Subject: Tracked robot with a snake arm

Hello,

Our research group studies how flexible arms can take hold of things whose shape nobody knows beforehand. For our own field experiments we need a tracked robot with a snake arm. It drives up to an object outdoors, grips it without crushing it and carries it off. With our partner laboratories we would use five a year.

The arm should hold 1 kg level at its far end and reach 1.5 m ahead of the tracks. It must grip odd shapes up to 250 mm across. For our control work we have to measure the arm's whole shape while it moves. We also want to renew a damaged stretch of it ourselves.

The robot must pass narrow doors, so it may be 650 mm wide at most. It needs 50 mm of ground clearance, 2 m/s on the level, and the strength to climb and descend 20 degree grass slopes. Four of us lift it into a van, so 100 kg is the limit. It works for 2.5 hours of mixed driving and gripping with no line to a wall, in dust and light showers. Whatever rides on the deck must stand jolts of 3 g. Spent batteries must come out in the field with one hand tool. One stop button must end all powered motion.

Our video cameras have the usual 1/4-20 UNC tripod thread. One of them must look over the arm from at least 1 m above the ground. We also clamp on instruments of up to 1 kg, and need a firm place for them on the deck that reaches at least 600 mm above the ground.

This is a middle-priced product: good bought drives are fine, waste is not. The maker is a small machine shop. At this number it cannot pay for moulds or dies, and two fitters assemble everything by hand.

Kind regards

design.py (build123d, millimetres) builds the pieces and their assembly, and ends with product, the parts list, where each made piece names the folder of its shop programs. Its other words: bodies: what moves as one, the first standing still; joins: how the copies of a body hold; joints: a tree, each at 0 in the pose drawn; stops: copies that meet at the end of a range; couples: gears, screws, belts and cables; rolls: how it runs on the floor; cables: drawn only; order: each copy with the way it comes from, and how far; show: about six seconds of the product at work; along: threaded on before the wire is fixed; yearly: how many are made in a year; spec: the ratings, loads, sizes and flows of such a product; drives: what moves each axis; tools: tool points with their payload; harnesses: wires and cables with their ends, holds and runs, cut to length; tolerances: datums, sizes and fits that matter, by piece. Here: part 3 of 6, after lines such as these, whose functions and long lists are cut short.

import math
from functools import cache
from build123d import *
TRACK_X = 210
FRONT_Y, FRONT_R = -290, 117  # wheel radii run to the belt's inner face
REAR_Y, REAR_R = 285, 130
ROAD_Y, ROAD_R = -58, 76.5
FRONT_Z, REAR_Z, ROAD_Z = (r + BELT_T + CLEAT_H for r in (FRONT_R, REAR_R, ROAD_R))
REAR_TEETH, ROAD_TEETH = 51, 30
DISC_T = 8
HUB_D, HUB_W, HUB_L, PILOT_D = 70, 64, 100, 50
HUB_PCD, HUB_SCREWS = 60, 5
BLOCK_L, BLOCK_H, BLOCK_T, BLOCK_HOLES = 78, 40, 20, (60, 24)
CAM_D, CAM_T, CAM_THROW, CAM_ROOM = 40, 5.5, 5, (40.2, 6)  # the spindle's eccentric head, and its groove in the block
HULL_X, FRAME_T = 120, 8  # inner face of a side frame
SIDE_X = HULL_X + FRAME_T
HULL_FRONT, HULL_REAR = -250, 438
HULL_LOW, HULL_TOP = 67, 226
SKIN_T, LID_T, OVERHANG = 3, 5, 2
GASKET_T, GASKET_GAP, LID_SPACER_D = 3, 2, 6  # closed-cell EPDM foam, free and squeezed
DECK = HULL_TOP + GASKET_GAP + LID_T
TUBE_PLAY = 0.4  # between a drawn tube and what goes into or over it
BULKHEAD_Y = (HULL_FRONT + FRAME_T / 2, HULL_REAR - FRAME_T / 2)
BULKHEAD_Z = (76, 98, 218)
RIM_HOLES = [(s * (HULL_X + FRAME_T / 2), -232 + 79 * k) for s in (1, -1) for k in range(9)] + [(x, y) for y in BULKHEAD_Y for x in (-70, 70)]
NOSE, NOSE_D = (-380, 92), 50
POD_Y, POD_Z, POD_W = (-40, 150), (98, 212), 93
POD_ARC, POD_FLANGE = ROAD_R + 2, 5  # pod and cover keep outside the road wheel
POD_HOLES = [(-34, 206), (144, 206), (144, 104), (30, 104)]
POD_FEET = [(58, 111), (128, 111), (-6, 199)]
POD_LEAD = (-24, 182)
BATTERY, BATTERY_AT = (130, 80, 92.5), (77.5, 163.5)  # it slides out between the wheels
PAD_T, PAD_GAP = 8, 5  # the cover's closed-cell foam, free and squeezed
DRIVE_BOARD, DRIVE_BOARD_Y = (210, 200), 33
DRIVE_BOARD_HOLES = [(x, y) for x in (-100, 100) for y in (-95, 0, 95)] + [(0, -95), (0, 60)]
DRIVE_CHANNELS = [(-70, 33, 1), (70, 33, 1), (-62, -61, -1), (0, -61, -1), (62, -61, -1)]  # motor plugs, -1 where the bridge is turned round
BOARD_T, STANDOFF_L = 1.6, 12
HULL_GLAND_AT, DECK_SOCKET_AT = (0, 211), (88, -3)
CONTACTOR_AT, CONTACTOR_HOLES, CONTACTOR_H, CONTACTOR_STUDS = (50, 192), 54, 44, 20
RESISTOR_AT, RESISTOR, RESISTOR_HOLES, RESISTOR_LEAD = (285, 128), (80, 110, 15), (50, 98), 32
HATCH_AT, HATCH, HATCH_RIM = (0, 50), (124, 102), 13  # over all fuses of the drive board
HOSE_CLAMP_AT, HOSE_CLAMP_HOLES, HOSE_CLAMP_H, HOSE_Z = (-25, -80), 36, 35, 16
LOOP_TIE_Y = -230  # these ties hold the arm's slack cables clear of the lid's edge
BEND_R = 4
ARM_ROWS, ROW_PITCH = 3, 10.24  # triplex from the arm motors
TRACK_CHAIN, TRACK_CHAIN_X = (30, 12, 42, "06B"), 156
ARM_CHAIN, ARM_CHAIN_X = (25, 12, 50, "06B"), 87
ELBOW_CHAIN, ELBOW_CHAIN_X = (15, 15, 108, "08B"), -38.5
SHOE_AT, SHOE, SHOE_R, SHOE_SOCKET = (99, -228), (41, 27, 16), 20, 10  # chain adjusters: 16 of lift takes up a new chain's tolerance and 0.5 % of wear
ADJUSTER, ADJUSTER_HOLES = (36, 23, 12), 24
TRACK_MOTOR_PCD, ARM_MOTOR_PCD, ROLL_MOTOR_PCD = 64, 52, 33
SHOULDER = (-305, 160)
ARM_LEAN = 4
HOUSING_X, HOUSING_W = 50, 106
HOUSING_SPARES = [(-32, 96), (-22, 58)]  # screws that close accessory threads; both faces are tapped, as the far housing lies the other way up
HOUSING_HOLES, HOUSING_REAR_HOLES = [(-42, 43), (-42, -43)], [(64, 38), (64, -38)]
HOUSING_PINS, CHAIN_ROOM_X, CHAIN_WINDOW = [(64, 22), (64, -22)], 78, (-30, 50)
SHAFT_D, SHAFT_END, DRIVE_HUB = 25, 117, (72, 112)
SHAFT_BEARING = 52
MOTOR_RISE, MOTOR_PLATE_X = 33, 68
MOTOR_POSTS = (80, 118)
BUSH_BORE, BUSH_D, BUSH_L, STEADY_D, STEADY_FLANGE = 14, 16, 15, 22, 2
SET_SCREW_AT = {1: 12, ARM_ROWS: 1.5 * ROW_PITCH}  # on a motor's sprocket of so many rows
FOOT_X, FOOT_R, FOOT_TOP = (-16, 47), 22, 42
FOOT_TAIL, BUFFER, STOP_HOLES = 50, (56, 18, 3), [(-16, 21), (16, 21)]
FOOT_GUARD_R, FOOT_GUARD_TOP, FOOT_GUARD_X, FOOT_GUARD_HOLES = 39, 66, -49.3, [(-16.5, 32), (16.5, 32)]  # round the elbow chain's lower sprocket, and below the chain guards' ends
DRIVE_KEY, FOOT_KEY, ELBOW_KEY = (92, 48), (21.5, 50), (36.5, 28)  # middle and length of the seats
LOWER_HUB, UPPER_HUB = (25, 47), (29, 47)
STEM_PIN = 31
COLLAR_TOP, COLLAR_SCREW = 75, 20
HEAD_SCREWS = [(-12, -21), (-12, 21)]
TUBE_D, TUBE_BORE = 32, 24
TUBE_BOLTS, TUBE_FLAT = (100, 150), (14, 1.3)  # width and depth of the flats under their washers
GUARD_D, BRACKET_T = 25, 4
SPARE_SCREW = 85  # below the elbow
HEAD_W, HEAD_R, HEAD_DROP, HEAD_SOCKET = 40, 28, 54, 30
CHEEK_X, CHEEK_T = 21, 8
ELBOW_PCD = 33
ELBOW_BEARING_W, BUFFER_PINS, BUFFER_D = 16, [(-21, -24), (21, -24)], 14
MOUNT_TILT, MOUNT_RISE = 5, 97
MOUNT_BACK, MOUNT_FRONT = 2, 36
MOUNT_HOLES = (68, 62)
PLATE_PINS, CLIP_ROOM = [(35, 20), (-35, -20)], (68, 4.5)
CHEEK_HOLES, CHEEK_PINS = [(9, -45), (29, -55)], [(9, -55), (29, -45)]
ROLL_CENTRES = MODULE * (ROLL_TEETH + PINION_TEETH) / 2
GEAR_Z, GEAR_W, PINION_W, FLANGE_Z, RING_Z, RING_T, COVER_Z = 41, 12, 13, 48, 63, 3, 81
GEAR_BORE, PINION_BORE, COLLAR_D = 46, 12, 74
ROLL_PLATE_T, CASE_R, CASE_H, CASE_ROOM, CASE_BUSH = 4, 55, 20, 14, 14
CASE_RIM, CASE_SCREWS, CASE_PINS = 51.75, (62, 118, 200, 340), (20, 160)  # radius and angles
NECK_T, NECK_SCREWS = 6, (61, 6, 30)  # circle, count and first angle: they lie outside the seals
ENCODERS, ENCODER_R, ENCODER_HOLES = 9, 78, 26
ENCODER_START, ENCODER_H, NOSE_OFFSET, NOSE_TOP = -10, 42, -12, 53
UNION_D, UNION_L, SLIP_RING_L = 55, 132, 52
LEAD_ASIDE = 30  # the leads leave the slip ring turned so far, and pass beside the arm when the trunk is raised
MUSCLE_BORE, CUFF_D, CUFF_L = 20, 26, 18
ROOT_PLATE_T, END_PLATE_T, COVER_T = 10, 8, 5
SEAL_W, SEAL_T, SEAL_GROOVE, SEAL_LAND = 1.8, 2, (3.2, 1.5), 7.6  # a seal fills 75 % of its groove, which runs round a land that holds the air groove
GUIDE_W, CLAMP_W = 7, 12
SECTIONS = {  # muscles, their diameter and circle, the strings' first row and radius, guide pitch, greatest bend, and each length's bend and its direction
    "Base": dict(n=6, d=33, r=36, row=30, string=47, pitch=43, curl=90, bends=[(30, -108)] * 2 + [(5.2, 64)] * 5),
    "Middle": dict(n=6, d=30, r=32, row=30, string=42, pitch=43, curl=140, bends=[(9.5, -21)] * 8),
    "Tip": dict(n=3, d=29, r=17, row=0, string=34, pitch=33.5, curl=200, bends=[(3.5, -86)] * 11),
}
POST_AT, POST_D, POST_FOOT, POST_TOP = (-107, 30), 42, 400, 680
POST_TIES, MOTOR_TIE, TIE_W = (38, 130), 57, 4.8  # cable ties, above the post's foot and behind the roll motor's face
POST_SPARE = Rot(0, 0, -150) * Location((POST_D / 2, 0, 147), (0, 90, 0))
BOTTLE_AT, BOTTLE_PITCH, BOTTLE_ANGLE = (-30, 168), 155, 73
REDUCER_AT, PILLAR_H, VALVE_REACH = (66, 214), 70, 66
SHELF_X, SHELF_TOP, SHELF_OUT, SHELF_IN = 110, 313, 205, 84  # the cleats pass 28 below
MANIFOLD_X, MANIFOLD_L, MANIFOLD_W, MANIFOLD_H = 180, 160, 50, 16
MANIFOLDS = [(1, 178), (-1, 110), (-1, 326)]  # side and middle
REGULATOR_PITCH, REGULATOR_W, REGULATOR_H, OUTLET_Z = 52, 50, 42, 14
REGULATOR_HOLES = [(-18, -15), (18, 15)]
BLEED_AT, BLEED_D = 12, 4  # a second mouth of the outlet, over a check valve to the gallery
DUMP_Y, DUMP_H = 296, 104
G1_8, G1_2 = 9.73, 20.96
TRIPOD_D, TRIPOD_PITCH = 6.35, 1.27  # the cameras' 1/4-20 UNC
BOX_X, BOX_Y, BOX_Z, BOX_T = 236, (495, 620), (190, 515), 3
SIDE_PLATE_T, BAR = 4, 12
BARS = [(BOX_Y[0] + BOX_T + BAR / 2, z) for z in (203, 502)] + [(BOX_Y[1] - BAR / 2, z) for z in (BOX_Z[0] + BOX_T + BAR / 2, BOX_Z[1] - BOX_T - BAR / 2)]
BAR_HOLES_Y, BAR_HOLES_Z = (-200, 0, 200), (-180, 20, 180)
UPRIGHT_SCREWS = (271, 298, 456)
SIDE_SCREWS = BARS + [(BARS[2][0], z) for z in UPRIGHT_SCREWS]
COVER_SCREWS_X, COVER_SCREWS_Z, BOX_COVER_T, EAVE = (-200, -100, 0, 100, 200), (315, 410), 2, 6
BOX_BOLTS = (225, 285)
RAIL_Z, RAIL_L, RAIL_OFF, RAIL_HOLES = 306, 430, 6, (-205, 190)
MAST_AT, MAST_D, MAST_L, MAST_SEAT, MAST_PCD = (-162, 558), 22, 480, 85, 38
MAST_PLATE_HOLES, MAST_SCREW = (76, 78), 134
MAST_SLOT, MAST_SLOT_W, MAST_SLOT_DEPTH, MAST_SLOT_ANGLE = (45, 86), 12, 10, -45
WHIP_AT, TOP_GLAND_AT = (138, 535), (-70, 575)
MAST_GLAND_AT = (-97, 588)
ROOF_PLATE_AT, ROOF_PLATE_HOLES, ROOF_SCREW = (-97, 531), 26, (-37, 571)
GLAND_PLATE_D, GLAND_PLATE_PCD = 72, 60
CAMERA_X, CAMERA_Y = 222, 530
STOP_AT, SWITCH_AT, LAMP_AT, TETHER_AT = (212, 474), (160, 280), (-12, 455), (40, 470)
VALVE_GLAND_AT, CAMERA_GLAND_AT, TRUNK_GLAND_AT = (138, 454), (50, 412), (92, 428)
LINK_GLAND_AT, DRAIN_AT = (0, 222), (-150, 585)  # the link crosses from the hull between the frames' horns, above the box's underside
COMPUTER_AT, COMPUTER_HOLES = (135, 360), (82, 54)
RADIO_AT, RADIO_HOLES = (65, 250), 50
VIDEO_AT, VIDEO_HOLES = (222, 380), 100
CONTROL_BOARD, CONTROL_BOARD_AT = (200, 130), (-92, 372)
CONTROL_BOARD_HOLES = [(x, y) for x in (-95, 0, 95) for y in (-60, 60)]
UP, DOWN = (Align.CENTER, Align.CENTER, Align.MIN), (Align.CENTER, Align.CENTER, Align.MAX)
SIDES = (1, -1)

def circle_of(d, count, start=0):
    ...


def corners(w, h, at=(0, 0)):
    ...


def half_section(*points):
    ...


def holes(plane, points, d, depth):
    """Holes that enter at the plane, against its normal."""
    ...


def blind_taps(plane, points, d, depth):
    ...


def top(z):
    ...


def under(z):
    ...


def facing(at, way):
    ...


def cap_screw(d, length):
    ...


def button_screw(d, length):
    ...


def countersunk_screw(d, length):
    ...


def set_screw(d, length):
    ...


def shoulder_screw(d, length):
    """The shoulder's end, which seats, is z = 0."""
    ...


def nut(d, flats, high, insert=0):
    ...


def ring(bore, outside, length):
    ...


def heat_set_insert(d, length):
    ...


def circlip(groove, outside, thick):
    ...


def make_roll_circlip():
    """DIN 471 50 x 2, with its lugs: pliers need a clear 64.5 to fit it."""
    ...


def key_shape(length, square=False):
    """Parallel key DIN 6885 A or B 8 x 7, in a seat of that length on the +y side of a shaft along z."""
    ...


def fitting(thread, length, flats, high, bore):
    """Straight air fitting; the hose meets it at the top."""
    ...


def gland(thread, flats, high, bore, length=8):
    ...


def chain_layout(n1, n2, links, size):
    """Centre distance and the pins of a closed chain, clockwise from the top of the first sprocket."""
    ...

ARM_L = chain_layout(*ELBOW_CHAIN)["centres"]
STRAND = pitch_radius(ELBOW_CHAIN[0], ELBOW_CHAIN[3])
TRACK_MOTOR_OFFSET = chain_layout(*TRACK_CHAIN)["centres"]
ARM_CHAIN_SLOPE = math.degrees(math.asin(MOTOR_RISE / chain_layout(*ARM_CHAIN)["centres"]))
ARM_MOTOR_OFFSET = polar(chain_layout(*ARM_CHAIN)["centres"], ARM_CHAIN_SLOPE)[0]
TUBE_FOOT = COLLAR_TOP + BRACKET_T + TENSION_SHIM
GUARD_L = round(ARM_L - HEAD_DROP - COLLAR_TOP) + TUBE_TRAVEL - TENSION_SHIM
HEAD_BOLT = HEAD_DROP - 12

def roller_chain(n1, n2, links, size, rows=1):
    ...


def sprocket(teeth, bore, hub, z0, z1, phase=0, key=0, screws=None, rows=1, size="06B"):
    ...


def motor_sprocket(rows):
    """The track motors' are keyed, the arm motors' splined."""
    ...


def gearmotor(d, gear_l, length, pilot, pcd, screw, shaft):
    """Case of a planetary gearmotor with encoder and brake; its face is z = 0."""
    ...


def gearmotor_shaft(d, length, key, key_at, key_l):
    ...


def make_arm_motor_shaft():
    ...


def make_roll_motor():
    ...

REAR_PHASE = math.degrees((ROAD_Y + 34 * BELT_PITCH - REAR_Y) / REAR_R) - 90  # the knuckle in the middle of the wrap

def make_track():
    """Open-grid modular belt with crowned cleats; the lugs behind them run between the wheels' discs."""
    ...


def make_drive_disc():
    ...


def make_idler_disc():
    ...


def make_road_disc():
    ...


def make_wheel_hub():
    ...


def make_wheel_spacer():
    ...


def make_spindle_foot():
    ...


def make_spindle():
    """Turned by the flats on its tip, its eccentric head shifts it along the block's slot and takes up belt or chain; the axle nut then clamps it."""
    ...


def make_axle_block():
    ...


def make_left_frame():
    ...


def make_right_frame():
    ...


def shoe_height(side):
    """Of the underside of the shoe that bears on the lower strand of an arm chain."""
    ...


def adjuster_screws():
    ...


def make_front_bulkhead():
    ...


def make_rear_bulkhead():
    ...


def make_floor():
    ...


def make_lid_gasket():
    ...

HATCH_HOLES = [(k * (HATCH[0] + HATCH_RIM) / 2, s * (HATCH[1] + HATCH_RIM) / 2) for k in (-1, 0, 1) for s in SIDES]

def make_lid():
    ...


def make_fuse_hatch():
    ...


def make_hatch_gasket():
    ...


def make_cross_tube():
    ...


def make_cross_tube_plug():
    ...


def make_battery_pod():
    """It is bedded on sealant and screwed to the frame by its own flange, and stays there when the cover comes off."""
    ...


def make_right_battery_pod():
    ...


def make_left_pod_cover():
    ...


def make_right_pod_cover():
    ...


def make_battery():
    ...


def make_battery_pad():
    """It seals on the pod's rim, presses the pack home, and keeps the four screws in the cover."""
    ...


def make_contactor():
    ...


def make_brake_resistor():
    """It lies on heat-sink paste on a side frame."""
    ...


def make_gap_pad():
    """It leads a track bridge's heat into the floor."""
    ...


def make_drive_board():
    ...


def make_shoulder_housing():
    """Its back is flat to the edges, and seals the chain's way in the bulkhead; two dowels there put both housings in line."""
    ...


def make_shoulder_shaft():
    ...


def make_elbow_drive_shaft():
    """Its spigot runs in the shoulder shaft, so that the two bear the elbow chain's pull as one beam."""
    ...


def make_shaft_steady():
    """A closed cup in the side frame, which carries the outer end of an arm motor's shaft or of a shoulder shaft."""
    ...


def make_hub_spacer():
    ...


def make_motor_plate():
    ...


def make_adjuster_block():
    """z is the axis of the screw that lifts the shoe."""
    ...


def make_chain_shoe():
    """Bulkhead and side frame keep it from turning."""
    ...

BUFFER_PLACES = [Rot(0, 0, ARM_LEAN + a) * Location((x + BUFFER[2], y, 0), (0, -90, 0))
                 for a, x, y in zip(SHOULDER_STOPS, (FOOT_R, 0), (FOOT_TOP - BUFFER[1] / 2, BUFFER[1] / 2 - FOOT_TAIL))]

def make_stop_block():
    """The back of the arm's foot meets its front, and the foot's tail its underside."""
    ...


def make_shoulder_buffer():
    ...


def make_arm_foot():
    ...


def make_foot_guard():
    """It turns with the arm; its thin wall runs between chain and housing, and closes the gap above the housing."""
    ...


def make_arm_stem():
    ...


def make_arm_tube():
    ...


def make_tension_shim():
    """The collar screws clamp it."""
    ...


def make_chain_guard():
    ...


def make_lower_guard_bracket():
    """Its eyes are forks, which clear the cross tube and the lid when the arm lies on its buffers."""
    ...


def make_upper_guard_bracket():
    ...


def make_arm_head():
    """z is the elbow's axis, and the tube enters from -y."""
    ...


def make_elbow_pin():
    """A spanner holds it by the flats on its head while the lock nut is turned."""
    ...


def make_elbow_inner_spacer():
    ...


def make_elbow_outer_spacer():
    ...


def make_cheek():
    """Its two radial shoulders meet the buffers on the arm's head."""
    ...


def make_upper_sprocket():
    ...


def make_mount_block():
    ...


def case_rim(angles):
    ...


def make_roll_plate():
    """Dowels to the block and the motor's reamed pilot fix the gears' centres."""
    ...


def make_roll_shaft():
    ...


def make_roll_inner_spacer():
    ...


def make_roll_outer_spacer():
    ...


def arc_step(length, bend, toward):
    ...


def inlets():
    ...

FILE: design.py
def make_channel_regulator():
    """Electro-pneumatic regulator: inlet below, outlet toward -x and below, socket toward +x."""
    with BuildPart() as case:
        Box(REGULATOR_W, REGULATOR_W, REGULATOR_H, align=UP)
        fillet(case.edges().filter_by(Axis.Z), 3)
        chamfer(case.edges().group_by(Axis.Z)[-1], 1)
        with Locations((0, 0, REGULATOR_H)):
            Box(16, 30, 1.2, mode=Mode.SUBTRACT)  # pressure display
        holes(top(REGULATOR_H), REGULATOR_HOLES, 4.5, REGULATOR_H)
        holes(top(REGULATOR_H), REGULATOR_HOLES, 8, 10)
        holes(under(0), [(0, 0), (0, -BLEED_AT)], 8.4, 1.2)
        holes(under(0), [(0, 0), (0, -BLEED_AT)], 3.5, 12)
        holes(facing((-REGULATOR_W / 2, 0, OUTLET_Z), (-1, 0, 0)), [(0, 0)], 5, 8)
    return case.part


def make_dump_valve():
    """The outlet behind the hand lever feeds the far manifolds, and the one behind the solenoid the near manifold."""
    with BuildPart() as case:
        Box(52, 58, DUMP_H, align=UP)
        chamfer(case.edges().filter_by(Axis.X).group_by(Axis.Z)[-1], 12)
        with Locations((0, -29, 0)):
            Box(22, 30, 36, mode=Mode.SUBTRACT)
        holes(facing((0, -14, MANIFOLD_H / 2), (0, -1, 0)), [(0, 0)], 6, 16)  # push-in outlet for the near manifold's stem
        with Locations((0, 0, DUMP_H)):
            Cylinder(7, 10, align=UP)
        with Locations((0, 0, DUMP_H + 14)):
            Box(40, 12, 9)  # hand lever
        face = Plane((0, -29, DUMP_H - 40), (1, 0, 0), (0, -1, 0))
        with Locations(face):
            Box(46, 50, 1.5, align=UP)  # face plate
        for plane, screws in ((face.offset(1.5), corners(38, 42)), (Plane.YZ.offset(26), corners(44, 70, (0, 48)))):
            with Locations(*[plane.location * Pos(*p) for p in screws]):
                Cone(2.5, 1.5, 1.5, align=UP)
        holes(face.offset(1.5), [(8, 0)], 10, 10)  # exhaust
        holes(under(0), [(x, -y) for x, y in REGULATOR_HOLES], 4, 9)
    return case.part


def make_hose_block():
    with BuildPart() as clamp:
        Box(HOSE_CLAMP_HOLES + 12, 16, HOSE_CLAMP_H, align=UP)
        fillet(clamp.edges().filter_by(Axis.Z), 4)
        holes(facing((0, 8, HOSE_Z), (0, 1, 0)), [(0, 0)], 23, 16)
        holes(top(HOSE_CLAMP_H), [(s * HOSE_CLAMP_HOLES / 2, 0) for s in SIDES], 5.5, HOSE_CLAMP_H)
    return clamp.part


def cable_tie(d):
    with BuildPart() as tie:
        add(ring(d, d + 2.4, TIE_W))
        with Locations((d / 2 + 2.8, 0, TIE_W / 2)):
            Box(5, 6, TIE_W + 2.4)  # head
    return tie.part


def make_tie_mount():
    with BuildPart() as mount:
        Box(19, 19, 1.5, align=UP)
        Box(9, 9, 4.5, align=UP)
        with Locations((0, 0, 2.4)):
            Box(4, 9, 1.8, mode=Mode.SUBTRACT)
    return mount.part


# Rear box, in the product's frame

def front_panel():
    return Plane((0, BOX_Y[0], 0), (1, 0, 0), (0, -1, 0))


def unit_screws():
    return corners(*COMPUTER_HOLES, COMPUTER_AT) + [(RADIO_AT[0] + s * RADIO_HOLES / 2, RADIO_AT[1]) for s in SIDES]


def inside_screws():
    return [(VIDEO_AT[0], VIDEO_AT[1] + s * VIDEO_HOLES / 2) for s in SIDES]


def rail_screws():
    return [(x, RAIL_Z) for x in RAIL_HOLES]


def control_board_posts():
    return [(CONTROL_BOARD_AT[0] + x, CONTROL_BOARD_AT[1] + z) for x, z in CONTROL_BOARD_HOLES]


def gland_plate_screws():
    return [(VALVE_GLAND_AT[0] + x, VALVE_GLAND_AT[1] + z) for x, z in circle_of(GLAND_PLATE_PCD, 4, 45)]


def roof_plate_screws():
    return [(ROOF_PLATE_AT[0] + s * ROOF_PLATE_HOLES / 2, ROOF_PLATE_AT[1]) for s in SIDES]


def cover_screws():
    return [(x, z) for x in COVER_SCREWS_X for y, z in BARS[2:]] + [(s * (BOX_X - BAR / 2), z) for s in SIDES for z in COVER_SCREWS_Z]


def make_box_wrapper():
    """Sides, bars and plates are bedded on polyurethane sealant; the roof runs on over the cover's seam."""
    (y0, y1), (z0, z1), t = BOX_Y, BOX_Z, BOX_T
    with BuildPart() as sheet:
        with BuildSketch(Plane.YZ) as section:
            Polygon((y1, z0), (y1, z0 + t), (y0 + t, z0 + t), (y0 + t, z1 - t), (y1 + EAVE, z1 - t), (y1 + EAVE, z1), (y0, z1), (y0, z0), align=None)
            outer, inner = section.vertices().group_by(Axis.X)[:2]
            fillet(inner, BEND_R)
            fillet(section.vertices().group_by(Axis.X)[0], BEND_R + t)
        extrude(amount=BOX_X, both=True)
        holes(front_panel(), [(x, z) for x in BAR_HOLES_Y for y, z in BARS[:2]] + unit_screws() + inside_screws() + rail_screws(), 4.5, t)
        holes(front_panel(), [(s * (HULL_X + FRAME_T / 2), z) for s in SIDES for z in BOX_BOLTS], 5.5, t)
        holes(front_panel(), control_board_posts(), 4.2, t)
        holes(front_panel(), [STOP_AT, LAMP_AT, TETHER_AT, CAMERA_GLAND_AT, TRUNK_GLAND_AT, LINK_GLAND_AT], 16.3, t)
        holes(top(z0 + t), [DRAIN_AT], 16.3, t)
        holes(front_panel(), [SWITCH_AT, VIDEO_AT], 12.3, t)
        holes(front_panel(), [VALVE_GLAND_AT], 44, t)
        holes(front_panel(), gland_plate_screws(), 4, t)
        holes(top(z1), roof_plate_screws() + [ROOF_SCREW], 4, t)
        for z in (z1, z0 + t):
            holes(top(z), [(x, BARS[2][0]) for x in BAR_HOLES_Z], 4.5, t)
        holes(top(z1), [(MAST_AT[0] + x, MAST_AT[1] + y) for x, y in circle_of(MAST_PCD, 4, 45)], 5.5, t)
        holes(top(z1), [WHIP_AT] + [(s * CAMERA_X, CAMERA_Y) for s in SIDES], 6.8, t)
        holes(top(z1), corners(*MAST_PLATE_HOLES, MAST_AT), 4.5, t)
        holes(top(z1), [TOP_GLAND_AT, MAST_GLAND_AT], 16.3, t)
    return sheet.part


def make_box_backing():
    span = BOX_BOLTS[1] - BOX_BOLTS[0]
    with BuildPart() as plate:
        with BuildSketch():
            RectangleRounded(36, span + 24, 4)
        extrude(amount=LID_T)
        holes(top(LID_T), [(0, s * span / 2) for s in SIDES], 5.5, LID_T)
    return plate.part


def make_mast_plate():
    with BuildPart() as plate:
        with BuildSketch():
            RectangleRounded(MAST_PLATE_HOLES[0] + 16, MAST_PLATE_HOLES[1] + 16, 6)
        extrude(amount=FRAME_T)
        holes(top(FRAME_T), circle_of(MAST_PCD, 4, 45), 5.5, FRAME_T)
        holes(top(FRAME_T), corners(*MAST_PLATE_HOLES), 4, FRAME_T)
    return plate.part


def make_box_bar():
    with BuildPart() as bar:
        Box(2 * BOX_X, BAR, BAR)
        for s in SIDES:
            blind_taps(facing((s * BOX_X, 0, 0), (s, 0, 0)), [(0, 0)], 4, 10)
        holes(Plane.XZ.offset(BAR / 2), [(x, 0) for x in COVER_SCREWS_X], 4, BAR)
        holes(top(BAR / 2), [(x, 0) for x in BAR_HOLES_Z], 4, BAR)
    return bar.part


def make_box_upright():
    with BuildPart() as bar:
        with Locations((0, 0, sum(BOX_Z) / 2)):
            Box(BAR, BAR, BARS[3][1] - BARS[2][1] - BAR)
        holes(Plane.XZ.offset(BAR / 2), [(0, z) for z in COVER_SCREWS_Z], 4, BAR)
        holes(Plane.YZ.offset(BAR / 2), [(0, z) for z in UPRIGHT_SCREWS], 4, BAR)
    return bar.part


def make_gland_plate():
    with BuildPart() as plate:
        add(ring(25.3, GLAND_PLATE_D, BOX_T))
        holes(top(BOX_T), circle_of(GLAND_PLATE_PCD, 4, 45), 4.5, BOX_T)
    return plate.part


def make_roof_plate():
    with BuildPart() as plate:
        with BuildSketch():
            RectangleRounded(ROOF_PLATE_HOLES + 12, 18, 2)
        extrude(amount=BOX_T)
        holes(top(BOX_T), [(s * ROOF_PLATE_HOLES / 2, 0) for s in SIDES], 4.5, BOX_T)
    return plate.part


def make_drain_plug():
    with BuildPart() as plug:
        add(fitting(16, 8, 19, 10, 6))
        with Locations((0, 0, -1)):
            Box(16, 2, 7, align=DOWN, mode=Mode.SUBTRACT)
    return plug.part


def make_box_side():
    y0, y1, z0, z1 = BOX_Y[0] - 18, BOX_Y[1] + EAVE, BOX_Z[0] - 8, BOX_Z[1] + 6
    with BuildPart() as plate:
        with BuildSketch() as outline:
            Polygon((y0, z0), (y1, z0), (y1, z1 + 38), (y1 - 84, z1 + 38), (y1 - 84, z1), (y0, z1), align=None)
            fillet(outline.vertices(), 3)
            with Locations((y1 - 42, z1 + 15)):
                RectangleRounded(68, 30, 3, mode=Mode.SUBTRACT)  # handle
        extrude(amount=SIDE_PLATE_T)
        holes(top(SIDE_PLATE_T), SIDE_SCREWS, 4.5, SIDE_PLATE_T)
    return plate.part


def make_box_cover():
    with BuildPart() as cover:
        with Locations((0, BOX_Z[0])):
            Box(2 * BOX_X - 1, BOX_Z[1] - BOX_Z[0] - BOX_T - 0.5, BOX_COVER_T, align=(Align.CENTER, Align.MIN, Align.MIN))
        holes(top(BOX_COVER_T), cover_screws(), 4.5, BOX_COVER_T)
    return cover.part


def make_box_gasket():
    wide, high = 2 * BOX_X, BOX_Z[1] - BOX_Z[0] - 2 * BOX_T
    with BuildPart() as gasket:
        with BuildSketch():
            with Locations((0, sum(BOX_Z) / 2)):
                Rectangle(wide, high)
                Rectangle(wide - 2 * BAR, high - 2 * BAR, mode=Mode.SUBTRACT)
        extrude(amount=GASKET_T)
        holes(top(GASKET_T), cover_screws(), LID_SPACER_D, GASKET_T)
    return gasket.part


def make_cable_rail():
    with BuildPart() as rail:
        Box(RAIL_L, 10, 10, align=UP)
        holes(top(10), [(x, 0) for x in RAIL_HOLES], 4, 10)
    return rail.part


def make_mast_socket():
    """Its slot faces +x."""
    turned = Rot(0, 0, -MAST_SLOT_ANGLE)
    with BuildPart() as socket:
        revolve(half_section((0, 0), (30, 0), (30, 18), (26, 22), (26, 108), (24, 110), (17, 110), (17, 144), (15, 146), (0, 146)))
        holes(top(146), [(0, 0)], MAST_D + 0.5, 146 - MAST_SEAT)
        blind_taps(under(0), circle_of(MAST_PCD, 4, 45 + MAST_SLOT_ANGLE), 5, 11)
        holes(Plane(turned * Location((26, 0, MAST_SEAT + 15), (0, 90, 0))), [(0, 0)], 4.5, 52)
        holes(Plane(turned * Location((0, 17, MAST_SCREW), (-90, 0, 0))), [(0, 0)], 5, 8)  # a set screw takes up the mast's play
        with BuildSketch(Plane.YZ.offset(26)):
            SlotCenterPoint((0, sum(MAST_SLOT) / 2), (0, MAST_SLOT[1]), MAST_SLOT_W)
        extrude(amount=-MAST_SLOT_DEPTH, mode=Mode.SUBTRACT)
    return socket.part


def make_mast():
    with BuildPart() as mast:
        add(ring(MAST_D - 4, MAST_D, MAST_L))
        holes(facing((MAST_D / 2, 0, 15), (1, 0, 0)), [(0, 0)], 4.5, MAST_D)
    return mast.part


def make_mast_plug():
    r = (MAST_D - TUBE_PLAY) / 2 - 2
    with BuildPart() as plug:
        revolve(half_section((0, -20), (r - 1, -20), (r, -19), (r, 0), (MAST_D / 2, 0), (MAST_D / 2, 4), (2.3, 4), (2.3, 6), (TRIPOD_D / 2, 6), (TRIPOD_D / 2, 11.7), (2.4, 12.5), (0, 12.5)))
    return plug.part


def make_camera():
    """Bullet camera on its foot, looking toward -y."""
    with BuildPart() as camera:
        with Locations(Location((0, 0, 28), (90, 0, 0))):
            Cylinder(14, 76)
            with Locations((0, 0, 34)):
                Cylinder(18, 32)
            with Locations((0, 0, 12), (0, 0, -24)):
                Cylinder(15.2, 5)  # clamp bands
        chamfer(camera.edges().filter_by(GeomType.CIRCLE).sort_by(Axis.Y)[0], 1.5)
        holes(facing((0, -50, 28), (0, -1, 0)), [(0, 0)], 27, 5)
        holes(facing((0, -50, 28), (0, -1, 0)), [(0, 0)], 12, 8)
        Cylinder(9, 16, align=UP)
        holes(under(0), [(0, 0)], TRIPOD_D, 9)
    return camera.part


def make_whip():
    with BuildPart() as whip:
        revolve(half_section((0, -11), (3, -11), (3, 0), (5.5, 0), (5.5, 40), (3.5, 44), (3.5, 70), (2, 74), (2, 152), (3, 154), (3, 162), (0, 163)))
    return whip.part


def panel_unit(*profile):
    """A round unit with an M16 bush through the panel."""
    with BuildPart() as unit:
        revolve(half_section((0, -14), (8, -14), (8, 0), *profile))
    return unit.part


def make_stop_button():
    return panel_unit((10, 0), (10, 5), (6.5, 5), (6.5, 13), (15, 13), (15, 21), (13, 25), (8, 27), (0, 27))


def make_lamp():
    return panel_unit((24, 0), (24, 8), (22, 8), (22, 34), (20, 36), (17, 36), (17, 33), (0, 33))


def make_tether_socket():
    with BuildPart() as socket:
        add(panel_unit((11, 0), (11, 14), (9, 14), (9, 6), (0, 6)))
        with BuildSketch():
            RectangleRounded(30, 30, 3)
        extrude(amount=2.5)
        with Locations(*[(*p, 2.5) for p in corners(23, 23)]):
            Cone(2.5, 1.5, 1.5, align=UP)  # flange screws
    return socket.part


def make_deck_socket():
    return panel_unit((10, 0), (10, 3), (9, 4), (0, 4))


def make_main_switch():
    with BuildPart() as switch:
        revolve(half_section((0, 0), (6, 0), (6, 11), (2, 11), (3, 27), (0, 28)))
        Box(16, 28, 18, align=DOWN)
    return switch.part


def cased_unit(w, h, deep, screws):
    with BuildPart() as case:
        Box(w, h, deep, align=UP)
        fillet(case.edges().filter_by(Axis.Z), 3)
        holes(under(0), screws, 4, 9)
    return case.part


# Where the copies stand

def across(side, x=0, y=0, z=0):
    """A frame on one side of the robot: its x points rearward, its z outward."""
    return Plane((side * x, y, z), (0, 1, 0), (side, 0, 0)).location


def on(frame, points, z=0, flip=False):
    return [frame * Pos(x, y, z) * Rot(180 * flip, 0, 0) for x, y in points]


def along(frames, *heights, flip=False):
    return [f * Pos(0, 0, z) * Rot(180 * flip, 0, 0) for f in frames for z in heights]


def spot(frame, x=0, y=0, z=0):
    return [round(v, 2) for v in (frame * Pos(x, y, z)).position]


def way(frame, x=0, y=0, z=1):
    return [round(v, 5) for v in ((frame * Pos(x, y, z)).position - frame.position).normalized()]


WORLD = Location()
TO_X, TO_Y = Rot(0, 90, 0), Rot(-90, 0, 0)  # turn a piece's z onto +x or +y
FROM_X, FROM_Y = Rot(0, -90, 0), Rot(90, 0, 0)  # and onto -x or -y
AXLES = [across(s, 0, y, z) for y, z in ((REAR_Y, REAR_Z), (FRONT_Y, FRONT_Z), (ROAD_Y, ROAD_Z)) for s in SIDES]

WHEELS = [axle * Pos(0, 0, TRACK_X) * Rot(0, 0, a) for axle, a in zip(AXLES, [s * a for a in (REAR_PHASE + 6 * 360 / REAR_TEETH, -6, -90) for s in SIDES])]
WHEEL_NAMES = [f"{side} {wheel}" for wheel in ("track", "idler", "road wheel") for side in ("left", "right")]
TRACK_CHAINS = [axle * Pos(0, 0, TRACK_CHAIN_X) * Rot(0, 0, 90 + 90 * s) for axle, s in zip(AXLES, SIDES)]
TRACK_MOTORS = [across(s, HULL_X, REAR_Y - s * TRACK_MOTOR_OFFSET, REAR_Z) for s in SIDES]
PIVOTS = [across(s, 0, *SHOULDER) for s in SIDES]
SHAFTS = [p * Rot(0, 0, ARM_LEAN) for p in PIVOTS]
MOTOR_PLATES = [p * Pos(ARM_MOTOR_OFFSET, 0, MOTOR_PLATE_X) for p in PIVOTS]
ARM_MOTORS = [p * Pos(0, MOTOR_RISE) for p in MOTOR_PLATES]
TRACK_OUTPUTS = [m * Rot(0, 0, chain_layout(*TRACK_CHAIN)["phase2"]) for m in TRACK_MOTORS]
ARM_OUTPUTS = [m * Rot(0, 0, ARM_CHAIN_SLOPE + chain_layout(*ARM_CHAIN)["phase2"]) for m in ARM_MOTORS]
MOTOR_SPROCKETS = [m * Pos(0, 0, TRACK_CHAIN_X - HULL_X) * Rot(0, 180, 0) for m in TRACK_OUTPUTS] + along(ARM_OUTPUTS, ARM_CHAIN_X - MOTOR_PLATE_X)
STEADIES = along(ARM_MOTORS, HULL_X - STEADY_FLANGE - MOTOR_PLATE_X) + along(PIVOTS, HULL_X - STEADY_FLANGE)
LEAD_GLANDS = [across(s, SIDE_X, *POD_LEAD) for s in SIDES]
SPINDLES = [axle * Pos(0, 0, SIDE_X + CAM_ROOM[1]) * Rot(0, 0, a) for axle, a in zip(AXLES, (0, 180, 180, 0, 0, 180))]  # the idlers' eccentrics hang down, the others' stand up
SHOES = [Pos(s * SHOE_AT[0], SHOE_AT[1], shoe_height(s)) for s in SIDES]
STOP_BLOCK = PIVOTS[0] * Pos(0, 0, sum(FOOT_X) / 2)
CONTACTOR, RESISTORS = across(-1, -HULL_X, *CONTACTOR_AT), [across(-s, -HULL_X, *RESISTOR_AT) * Rot(0, 0, 90 + 90 * s) for s in SIDES]
FUSE_HATCH, DECK_SOCKET = Pos(*HATCH_AT, DECK), Pos(*DECK_SOCKET_AT, DECK)
ARM = Pos(0, *SHOULDER) * Rot(ARM_LEAN, 0, 0)
TUBE_FLATS = [ARM * Pos(TUBE_FLAT[1] - TUBE_D / 2, 0, z) * FROM_X for z in TUBE_BOLTS]
HEAD = ARM * Pos(0, 0, ARM_L) * across(1)
MOUNT = ARM * Pos(0, 0, ARM_L) * Rot(90 + MOUNT_TILT - ARM_LEAN, 0, 0) * Pos(0, MOUNT_RISE)
ELBOW = MOUNT * Plane((0, -MOUNT_RISE, 0), (0, 0, 1), (-1, 0, 0)).location
ROLL_MOTOR = MOUNT * Pos(0, ROLL_CENTRES, MOUNT_FRONT)
SLIP_RING_END = MOUNT * Pos(0, 0, -UNION_L - SLIP_RING_L) * Rot(0, 0, LEAD_ASIDE)
ROLL_OUTPUT = ROLL_MOTOR * Rot(0, 0, 90)
ELBOW_BEARINGS = along([HEAD], 2 - HEAD_W / 2, HEAD_W / 2 - ELBOW_BEARING_W)
ELBOW_BUFFERS = on(HEAD, BUFFER_PINS, HEAD_W / 2) + on(HEAD, BUFFER_PINS, -HEAD_W / 2, True)
ENCODER_PLACES = [MOUNT * Rot(0, 0, ENCODER_START + 360 * k / ENCODERS) * Pos(ENCODER_R, 0, RING_Z + RING_T) for k in range(ENCODERS)]
SECOND_STAGE = Pos(*REDUCER_AT, DECK + PILLAR_H) * Rot(0, 0, BOTTLE_ANGLE)
MANIFOLD_PLACES = [Pos(s * MANIFOLD_X, y, SHELF_TOP) * Rot(0, 0, 90 - 90 * s) for s, y in MANIFOLDS]
MANIFOLD_ENDS = [Pos(s * MANIFOLD_X, y + e * MANIFOLD_L / 2, SHELF_TOP + MANIFOLD_H / 2) * Rot(-90 * e, 0, 0) for s, y in MANIFOLDS for e in (-1, 1)]
REGULATORS = [m * Pos(0, k * REGULATOR_PITCH * s, MANIFOLD_H) for m, (s, y) in zip(MANIFOLD_PLACES, MANIFOLDS) for k in (-1, 0, 1)]
DUMP_VALVE = Pos(MANIFOLD_X, DUMP_Y, SHELF_TOP)
PANEL = front_panel().location
MAST = Pos(*MAST_AT, BOX_Z[1])
CAMERAS = [Pos(s * CAMERA_X, CAMERA_Y, BOX_Z[1]) for s in SIDES] + [MAST * Pos(0, 0, MAST_SEAT + MAST_L + 4)]
GLANDS = [Pos(HULL_GLAND_AT[0], HULL_REAR - FRAME_T, HULL_GLAND_AT[1]) * FROM_Y, *on(PANEL, [LINK_GLAND_AT], -BOX_T, True),  # the link's two have their domes inside
          *on(PANEL, [TRUNK_GLAND_AT, CAMERA_GLAND_AT]), *on(WORLD, [TOP_GLAND_AT, MAST_GLAND_AT], BOX_Z[1])]
GLAND_NAMES = ["Gland-1", "Gland-2", "Trunk gland-1", "Camera gland-1", "Camera gland-2", "Camera gland-3"]
TIE_MOUNTS = {  # what each is stuck to, and where; the cable runs along its x
    "hull front": ("Left frame-1", across(-1, -HULL_X, 135, 195)),
    "hull": ("Left frame-1", across(-1, -HULL_X, 260, 195)),
    "service loop": ("Left frame-1", across(-1, -HULL_X, -63, 148)),
    "resistor 1": ("Left frame-1", across(-1, -HULL_X, 200, 214)),
    "resistor 2": ("Right frame-1", across(1, -HULL_X, 200, 214)),
    "floor": ("Floor-1", Pos(0, 240, HULL_LOW) * Rot(0, 0, 90)),
    "rear deck": ("Lid-1", Pos(72, 340, DECK) * Rot(0, 0, 90)),
    "front deck": ("Lid-1", Pos(86, 70, DECK) * Rot(0, 0, 90)),
    "motor loop": ("Lid-1", Pos(39, LOOP_TIE_Y, DECK) * Rot(0, 0, 90)),
    "trunk loop": ("Lid-1", Pos(60, LOOP_TIE_Y, DECK) * Rot(0, 0, 90)),
    "slip ring": ("Slip ring-1", SLIP_RING_END * Rot(180, 0, 90)),
    "box": ("Box wrapper-1", Pos(150, 510, BOX_Z[1]) * Rot(0, 0, 50)),
    **{f"regulator {k + 1}": (f"Channel regulator-{k + 1}", r * across(1, REGULATOR_W / 2, 0, 11)) for k, r in enumerate(REGULATORS)},
}

ROOTS, SPINE, ENDS = {}, {}, {}  # each section's root plate, the frames between its lengths, and its end plate
place = MOUNT * Pos(0, 0, COVER_Z + NECK_T)
for name, section in SECTIONS.items():
    ROOTS[name], SPINE[name] = place, [place * Pos(0, 0, ROOT_PLATE_T + CUFF_L)]
    for bend in section["bends"]:
        SPINE[name].append(SPINE[name][-1] * arc_step(section["pitch"], *bend))
    ENDS[name] = SPINE[name][-1] * Pos(0, 0, CUFF_L)
    place = ENDS[name] * Pos(0, 0, END_PLATE_T)
TIP = ENDS["Tip"] * Pos(0, 0, END_PLATE_T)
NIPPLES = on(ENDS["Base"], inlets()) + on(ENDS["Middle"], inlets())


def on_sides(x, points):
    return [across(s, x, y, z) for s in SIDES for y, z in points]


def clamp_places(name):
    s = SECTIONS[name]
    return [f * Rot(0, 0, 360 * k / s["n"]) * Pos(s["r"], 0, z) for f, z in ((ROOTS[name], ROOT_PLATE_T), (ENDS[name], -CLAMP_W)) for k in range(s["n"])]


def seal_places(name):
    return [ROOTS[name] * Rot(0, 0, 120 * k) * Pos(0, 0, SEAL_GROOVE[1] - SEAL_T) for k in range(3)]


def each(places, piece):
    return [p * piece for p in places]


if __name__ == "__main__":
    assembly = Compound(children=[
        across(1, HULL_X) * make_left_frame(),  # Left frame-1
        across(1, -SIDE_X) * make_right_frame(),  # Right frame-1
        Pos(0, HULL_FRONT + FRAME_T) * FROM_Y * make_front_bulkhead(),  # Front bulkhead-1
        Pos(0, HULL_REAR) * FROM_Y * make_rear_bulkhead(),  # Rear bulkhead-1
        *each(on_sides(SIDE_X, [(y, z) for y in BULKHEAD_Y for z in BULKHEAD_Z]), cap_screw(4, 16)),  # Bulkhead screw
        Pos(0, 0, HULL_LOW - SKIN_T) * make_floor(),  # Floor-1
        *each(on(WORLD, RIM_HOLES, HULL_LOW - SKIN_T, True), button_screw(4, 12)),  # Floor screw
        *each(on(WORLD, [(s * SHOE_AT[0], SHOE_AT[1]) for s in SIDES], HULL_LOW - SKIN_T, True), fitting(G1_8, 5, 13, 4, 0)),  # Floor plug
        Pos(0, 0, HULL_TOP) * make_lid_gasket(),  # Lid gasket-1
        *each(on(WORLD, RIM_HOLES, HULL_TOP), ring(4.2, LID_SPACER_D, GASKET_GAP)),  # Lid spacer
        Pos(0, 0, DECK - LID_T) * make_lid(),  # Lid-1
        *each(on(WORLD, RIM_HOLES, DECK), button_screw(4, 16)),  # Lid screw
        FUSE_HATCH * make_hatch_gasket(),  # Hatch gasket-1
        *each(on(FUSE_HATCH, HATCH_HOLES), ring(4.2, LID_SPACER_D, GASKET_GAP)),  # Hatch spacer
        FUSE_HATCH * Pos(0, 0, GASKET_GAP) * make_fuse_hatch(),  # Fuse hatch-1
        *each(on(FUSE_HATCH, HATCH_HOLES, GASKET_GAP + SKIN_T), button_screw(4, 10)),  # Hatch screw
        DECK_SOCKET * make_deck_socket(),  # Deck socket-1
        *each(along([DECK_SOCKET], -LID_T, flip=True), nut(16, 19, 4)),  # Deck socket nut
        across(1, 2 - HULL_X, *NOSE) * make_cross_tube(),  # Cross tube-1
        *each(along(on_sides(HULL_X, [NOSE]), 0, flip=True), make_cross_tube_plug()),  # Cross tube plug
        *each(on_sides(SIDE_X, [NOSE] + [(SHOULDER[0] + y, SHOULDER[1] + z) for y, z in HOUSING_HOLES]), cap_screw(8, 20)),  # Nose screw
        *each(on(Pos(0, DRIVE_BOARD_Y, HULL_LOW - SKIN_T), DRIVE_BOARD_HOLES), ring(3, 4.2, STANDOFF_L)),  # Floor standoff
        Pos(0, DRIVE_BOARD_Y, HULL_LOW - SKIN_T + STANDOFF_L) * make_drive_board(),  # Drive board-1
        *each(on(Pos(0, DRIVE_BOARD_Y, HULL_LOW - SKIN_T), DRIVE_BOARD_HOLES, STANDOFF_L + BOARD_T), button_screw(3, 8)),  # Drive board screw
        *each([Pos(x, y + DRIVE_BOARD_Y, HULL_LOW) for x, y, _ in DRIVE_CHANNELS[:2]], make_gap_pad()),  # Gap pad
        CONTACTOR * make_contactor(),  # Contactor-1
        *each(on(CONTACTOR, [(s * CONTACTOR_HOLES / 2, 0) for s in SIDES], 3), button_screw(4, 10)),  # Contactor screw
        *each(on(CONTACTOR, [(s * CONTACTOR_STUDS / 2, 0) for s in SIDES], CONTACTOR_H + 1), nut(5, 8, 4.7)),  # Terminal nut
        *each(RESISTORS, make_brake_resistor()),  # Brake resistor
        *each([p for r in RESISTORS for p in on(r, corners(*RESISTOR_HOLES), 3)], button_screw(4, 10)),  # Resistor screw
        across(1, SIDE_X) * make_battery_pod(),  # Battery pod-1
        across(-1, SIDE_X) * make_right_battery_pod(),  # Right battery pod-1
        *each(on_sides(SIDE_X + POD_FLANGE, POD_FEET), button_screw(5, 12)),  # Pod foot screw
        *each(on_sides(SIDE_X + POD_W, POD_HOLES), heat_set_insert(5, 7)),  # Pod insert
        *each(on_sides(SIDE_X, [BATTERY_AT]), make_battery()),  # Battery
        *each([across(1, SIDE_X + POD_W + PAD_GAP - PAD_T), across(1, -SIDE_X - POD_W - PAD_GAP)], make_battery_pad()),  # Battery pad
        across(1, SIDE_X + POD_W + PAD_GAP) * make_left_pod_cover(),  # Left pod cover-1
        across(-1, SIDE_X + POD_W + PAD_GAP) * make_right_pod_cover(),  # Right pod cover-1
        *each(on_sides(SIDE_X + POD_W, POD_HOLES), shoulder_screw(6, PAD_GAP + COVER_T)),  # Pod screw
        *each(LEAD_GLANDS, gland(16, 19, 22, 9.4)),  # Lead gland

        *each([across(1, s * TRACK_X) for s in SIDES], make_track()),  # Track
        *each(along(AXLES, SIDE_X), make_axle_block()),  # Axle block
        *each([p for a in AXLES for p in on(a, corners(*BLOCK_HOLES), SIDE_X + BLOCK_T - 7)], cap_screw(6, 20)),  # Block screw
        *each(SPINDLES, make_spindle()),  # Spindle
        *each(along(AXLES, SIDE_X + BLOCK_T), make_spindle_foot()),  # Spindle foot
        *each(along(WHEELS, -HUB_L / 2, HUB_L / 2 - 12), ring(20, 27, 12)),  # Wheel bearing inner
        *each(along(WHEELS, -HUB_L / 2, HUB_L / 2 - 12), ring(27.1, 42, 12)),  # Wheel bearing outer
        *each(along(WHEELS, 12 - HUB_L / 2), make_wheel_spacer()),  # Wheel spacer
        *each(WHEELS, make_wheel_hub()),  # Wheel hub
        *each(along(WHEELS, HUB_L / 2) + along([ELBOW], UPPER_HUB[1]), ring(13, 26, 5)),  # Axle washer
        *each(along(WHEELS, HUB_L / 2 + 5) + along([ELBOW], UPPER_HUB[1] + 5), nut(12, 18, 10.8, 3.6)),  # Axle nut
        *each(along(WHEELS[:2], -HUB_W / 2 - DISC_T, HUB_W / 2), make_drive_disc()),  # Drive disc
        *each(along(WHEELS[2:4], -HUB_W / 2 - DISC_T, HUB_W / 2), make_idler_disc()),  # Idler disc
        *each(along(WHEELS[4:], HUB_W / 2), make_road_disc()),  # Road disc
        *each([p for w in WHEELS for p in on(w, circle_of(HUB_PCD, HUB_SCREWS), HUB_W / 2 + DISC_T)], cap_screw(5, 16)),  # Outer disc screw
        *each([p for w in WHEELS[2:4] for p in on(w, circle_of(HUB_PCD, HUB_SCREWS), -HUB_W / 2 - DISC_T, True)], cap_screw(5, 16)),  # Inner disc screw
        *each([p for w in WHEELS[:2] for p in on(w, circle_of(HUB_PCD, HUB_SCREWS), TRACK_CHAIN_X - 4 - TRACK_X, True)], button_screw(5, 35)),  # Wheel sprocket screw
        *each(along(WHEELS[:2], TRACK_CHAIN_X - TRACK_X), sprocket(TRACK_CHAIN[0], PILOT_D + 0.1, 72, -4, 14, 0, 0, (HUB_PCD, HUB_SCREWS, 5.3))),  # Wheel sprocket
        *each(TRACK_CHAINS, roller_chain(*TRACK_CHAIN)),  # Track chain
        *each(TRACK_MOTORS, gearmotor(80, 60, 220, 45, TRACK_MOTOR_PCD, 6, 16)),  # Track motor
        *each(TRACK_OUTPUTS, gearmotor_shaft(16, 39, 5, 29, 18)),  # Track motor shaft
        *each([p for m in TRACK_MOTORS for p in on(m, circle_of(TRACK_MOTOR_PCD, 4, 45), FRAME_T)], button_screw(6, 20)),  # Track motor screw
        *each(MOTOR_SPROCKETS[:2], motor_sprocket(1)),  # Motor sprocket
        *each(MOTOR_SPROCKETS[2:], motor_sprocket(ARM_ROWS)),  # Arm motor sprocket
        *each([p * Pos(r + 5, 0, SET_SCREW_AT[rows]) * TO_X for p, (r, rows) in zip(MOTOR_SPROCKETS, [(8, 1)] * 2 + [(7.92, ARM_ROWS)] * 2)], set_screw(4, 5)),  # Sprocket set screw

        *each(PIVOTS, make_shoulder_housing()),  # Shoulder housing
        *each([p * Pos(HULL_FRONT + FRAME_T - SHOULDER[0], y, z) * TO_X for p in PIVOTS for z, y in HOUSING_REAR_HOLES], cap_screw(8, 20)),  # Housing screw
        *each([p * Pos(HULL_FRONT + FRAME_T - SHOULDER[0], y, z) * FROM_X for p in PIVOTS for z, y in HOUSING_PINS], ring(0, 6, 16)),  # Housing dowel
        *each([Pos(s * x, SHOULDER[0] + y, SHOULDER[1] + HOUSING_W / 2) for s in SIDES for y, x in HOUSING_SPARES], button_screw(5, 8)),  # Housing top screw
        STOP_BLOCK * make_stop_block(),  # Stop block-1
        *each([STOP_BLOCK * Pos(HULL_FRONT + FRAME_T - SHOULDER[0], y, z) * TO_X for z, y in STOP_HOLES], cap_screw(8, 20)),  # Stop block screw
        *each([STOP_BLOCK * p for p in BUFFER_PLACES], make_shoulder_buffer()),  # Shoulder buffer
        *each(along(PIVOTS, SHAFT_BEARING), ring(25, 33.6, 15)),  # Shoulder bearing inner
        *each(along(PIVOTS, SHAFT_BEARING), ring(33.7, 52, 15)),  # Shoulder bearing outer
        *each(along(PIVOTS, FOOT_X[1], SHAFT_BEARING + 15), make_hub_spacer()),  # Hub spacer
        SHAFTS[0] * make_shoulder_shaft(),  # Shoulder shaft-1
        SHAFTS[1] * make_elbow_drive_shaft(),  # Elbow drive shaft-1
        *each(along(SHAFTS, DRIVE_KEY[0]), key_shape(DRIVE_KEY[1], True)),  # Sprocket key
        SHAFTS[1] * Pos(0, 0, ELBOW_KEY[0]) * key_shape(ELBOW_KEY[1], True),  # Elbow key-1
        SHAFTS[0] * Pos(0, 0, FOOT_KEY[0]) * key_shape(FOOT_KEY[1]),  # Foot key-1
        *each(along(SHAFTS, DRIVE_HUB[1]) + [SHAFTS[0] * Pos(0, 0, FOOT_X[0] - 1.2), SHAFTS[1] * Pos(0, 0, LOWER_HUB[0] - 1.2)], circlip(23.9, 31, 1.2)),  # Shaft circlip
        *each(along(SHAFTS, ARM_CHAIN_X), sprocket(ARM_CHAIN[0], SHAFT_D, 44, *[z - ARM_CHAIN_X for z in DRIVE_HUB], chain_layout(*ARM_CHAIN)["phase1"] + ARM_CHAIN_SLOPE - ARM_LEAN, 8, rows=ARM_ROWS)),  # Arm sprocket
        *each([p * Pos(0, 0, ARM_CHAIN_X) * Rot(0, 0, ARM_CHAIN_SLOPE) for p in PIVOTS], roller_chain(*ARM_CHAIN, ARM_ROWS)),  # Arm chain
        *each(SHOES, make_chain_shoe()),  # Chain shoe
        *each(SHOES, make_adjuster_block()),  # Adjuster block
        *each(along(SHOES, SHOE_SOCKET - 35, flip=True), set_screw(8, 35)),  # Adjuster screw
        *each([Pos(x, HULL_FRONT + FRAME_T + ADJUSTER[1], z) * TO_Y for x, z in adjuster_screws()], cap_screw(5, 30)),  # Adjuster block screw
        *each(MOTOR_PLATES, make_motor_plate()),  # Motor plate
        *each([p for m in MOTOR_PLATES for p in on(m, corners(*MOTOR_POSTS), FRAME_T)], ring(6.4, 11, HULL_X - MOTOR_PLATE_X - FRAME_T)),  # Motor post
        *each([p for m in MOTOR_PLATES for p in on(m, corners(*MOTOR_POSTS), SIDE_X - MOTOR_PLATE_X)], cap_screw(6, 60)),  # Motor post screw
        *each(ARM_MOTORS, gearmotor(62, 88, 186, 38, ARM_MOTOR_PCD, 5, 17)),  # Arm motor
        *each(ARM_OUTPUTS, make_arm_motor_shaft()),  # Arm motor shaft
        *each([p for m in ARM_MOTORS for p in on(m, circle_of(ARM_MOTOR_PCD, 4, 45), FRAME_T)], button_screw(5, 16)),  # Arm motor screw
        *each(STEADIES, make_shaft_steady()),  # Shaft steady
        *each(STEADIES + along(SHAFTS[:1], FOOT_X[0] - 4), ring(BUSH_BORE + 0.06, BUSH_D + 0.04, BUSH_L)),  # Shaft bush

        SHAFTS[0] * make_arm_foot(),  # Arm foot-1
        SHAFTS[0] * make_foot_guard(),  # Foot guard-1
        *each(on(SHAFTS[0], FOOT_GUARD_HOLES, FOOT_X[0] - 3, True), button_screw(4, 8)),  # Foot guard screw
        ARM * make_arm_stem(),  # Arm stem-1
        ARM * Pos(0, -20, STEM_PIN) * TO_Y * ring(0, 5.04, 40),  # Stem pin-1
        ARM * Pos(0, 0, COLLAR_TOP) * make_lower_guard_bracket(),  # Lower guard bracket-1
        *each(on(ARM, [(0, s * COLLAR_SCREW) for s in SIDES], TUBE_FOOT), button_screw(3, 16)),  # Collar screw
        ARM * Pos(0, 0, COLLAR_TOP + BRACKET_T) * make_tension_shim(),  # Tension shim-1
        ARM * make_arm_tube(),  # Arm tube-1
        *each(TUBE_FLATS, ring(6.4, 12, 1.6)),  # Tube washer
        *each(along(TUBE_FLATS, 1.6), button_screw(6, 20)),  # Tube screw
        *each([ARM * Pos(0, TUBE_D / 2, ARM_L - SPARE_SCREW) * TO_Y, Pos(*POST_AT, POST_FOOT) * POST_SPARE], cap_screw(5, 8)),  # Accessory screw
        *each(on(ARM, [(ELBOW_CHAIN_X, s * STRAND) for s in SIDES], ARM_L - HEAD_DROP - GUARD_L), make_chain_guard()),  # Chain guard
        ARM * Pos(0, 0, ARM_L - HEAD_DROP - BRACKET_T) * make_upper_guard_bracket(),  # Upper guard bracket-1
        *each(on(ARM, HEAD_SCREWS, ARM_L - HEAD_DROP - BRACKET_T, True), button_screw(4, 10)),  # Bracket screw
        HEAD * make_arm_head(),  # Arm head-1
        HEAD * Pos(-HEAD_R, -HEAD_BOLT) * FROM_X * cap_screw(6, 65),  # Head bolt-1
        HEAD * Pos(HEAD_R, -HEAD_BOLT) * TO_X * nut(6, 10, 5.2, 1.8),  # Head nut-1
        SHAFTS[1] * Pos(0, 0, -ELBOW_CHAIN_X) * sprocket(ELBOW_CHAIN[0], SHAFT_D, 45, *[z + ELBOW_CHAIN_X for z in LOWER_HUB], -2 * ARM_LEAN, 8, size=ELBOW_CHAIN[3]),  # Lower elbow sprocket-1
        PIVOTS[1] * Pos(0, 0, -ELBOW_CHAIN_X) * Rot(0, 0, -90 - ARM_LEAN) * roller_chain(*ELBOW_CHAIN),  # Elbow chain-1
        ELBOW * Pos(0, 0, -ELBOW_CHAIN_X) * make_upper_sprocket(),  # Upper elbow sprocket-1
        *each(on(ELBOW, circle_of(ELBOW_PCD, 6), UPPER_HUB[1] - 6), cap_screw(5, 20)),  # Elbow sprocket screw
        *each(ELBOW_BEARINGS, ring(20, 27, ELBOW_BEARING_W)),  # Elbow bearing inner
        *each(ELBOW_BEARINGS, ring(27.1, 42, ELBOW_BEARING_W)),  # Elbow bearing outer
        *each(along(ELBOW_BUFFERS, -12), ring(0, 8.04, 20)),  # Buffer pin
        *each(ELBOW_BUFFERS, ring(7.8, BUFFER_D, 8)),  # Elbow buffer
        HEAD * Pos(0, 0, 2 + ELBOW_BEARING_W - HEAD_W / 2) * make_elbow_inner_spacer(),  # Elbow inner spacer-1
        HEAD * Pos(0, 0, 2 + ELBOW_BEARING_W - HEAD_W / 2) * make_elbow_outer_spacer(),  # Elbow outer spacer-1
        HEAD * Pos(0, 0, HEAD_W / 2) * ring(20.1, 26, 1),  # Elbow shim-1
        HEAD * Pos(0, 0, -CHEEK_X) * ring(20.1, 26, 3),  # Elbow support ring-1
        ELBOW * make_elbow_pin(),  # Elbow pin-1
        *each(along([ELBOW], CHEEK_X, -CHEEK_X - CHEEK_T), make_cheek()),  # Cheek
        *each([MOUNT * Pos(s * (CHEEK_X + CHEEK_T), y, z) * Rot(0, 90 * s, 0) for s in SIDES for z, y in CHEEK_HOLES], button_screw(5, 16)),  # Cheek screw
        *each([MOUNT * Pos(s * (CHEEK_X + CHEEK_T), y, z) * Rot(0, -90 * s, 0) for s in SIDES for z, y in CHEEK_PINS], ring(0, 8.04, 20)),  # Cheek pin

        MOUNT * make_mount_block(),  # Mount block-1
        *each(along([MOUNT], 8, MOUNT_FRONT - 7), ring(50, 55, 7)),  # Roll bearing inner
        *each(along([MOUNT], 8, MOUNT_FRONT - 7), ring(55.1, 65, 7)),  # Roll bearing outer
        MOUNT * Pos(0, 0, 15) * make_roll_inner_spacer(),  # Roll inner spacer-1
        MOUNT * Pos(0, 0, 15) * make_roll_outer_spacer(),  # Roll outer spacer-1
        MOUNT * Pos(0, 0, MOUNT_FRONT) * make_roll_plate(),  # Roll plate-1
        *each(on(MOUNT, corners(*MOUNT_HOLES), MOUNT_FRONT + ROLL_PLATE_T), countersunk_screw(4, 12)),  # Roll plate screw
        *each(on(MOUNT, PLATE_PINS, MOUNT_FRONT + ROLL_PLATE_T, True) + on(MOUNT, case_rim(CASE_PINS), MOUNT_FRONT), ring(0, 3, 10)),  # Roll dowel
        MOUNT * make_roll_shaft(),  # Roll shaft-1
        MOUNT * Pos(0, 0, 6) * ring(50.1, 55, 2),  # Roll support ring-1
        MOUNT * Pos(0, 0, 4) * make_roll_circlip(),  # Roll circlip-1
        ROLL_MOTOR * make_roll_motor(),  # Roll motor-1
        ROLL_MOTOR * Pos(0, 0, -MOTOR_TIE) * Rot(180, 0, 0) * cable_tie(42),  # Motor tie-1
        ROLL_OUTPUT * gearmotor_shaft(PINION_BORE, ROLL_PLATE_T + CASE_H, 4, ROLL_PLATE_T + CASE_ROOM / 2, GEAR_W),  # Roll motor shaft-1
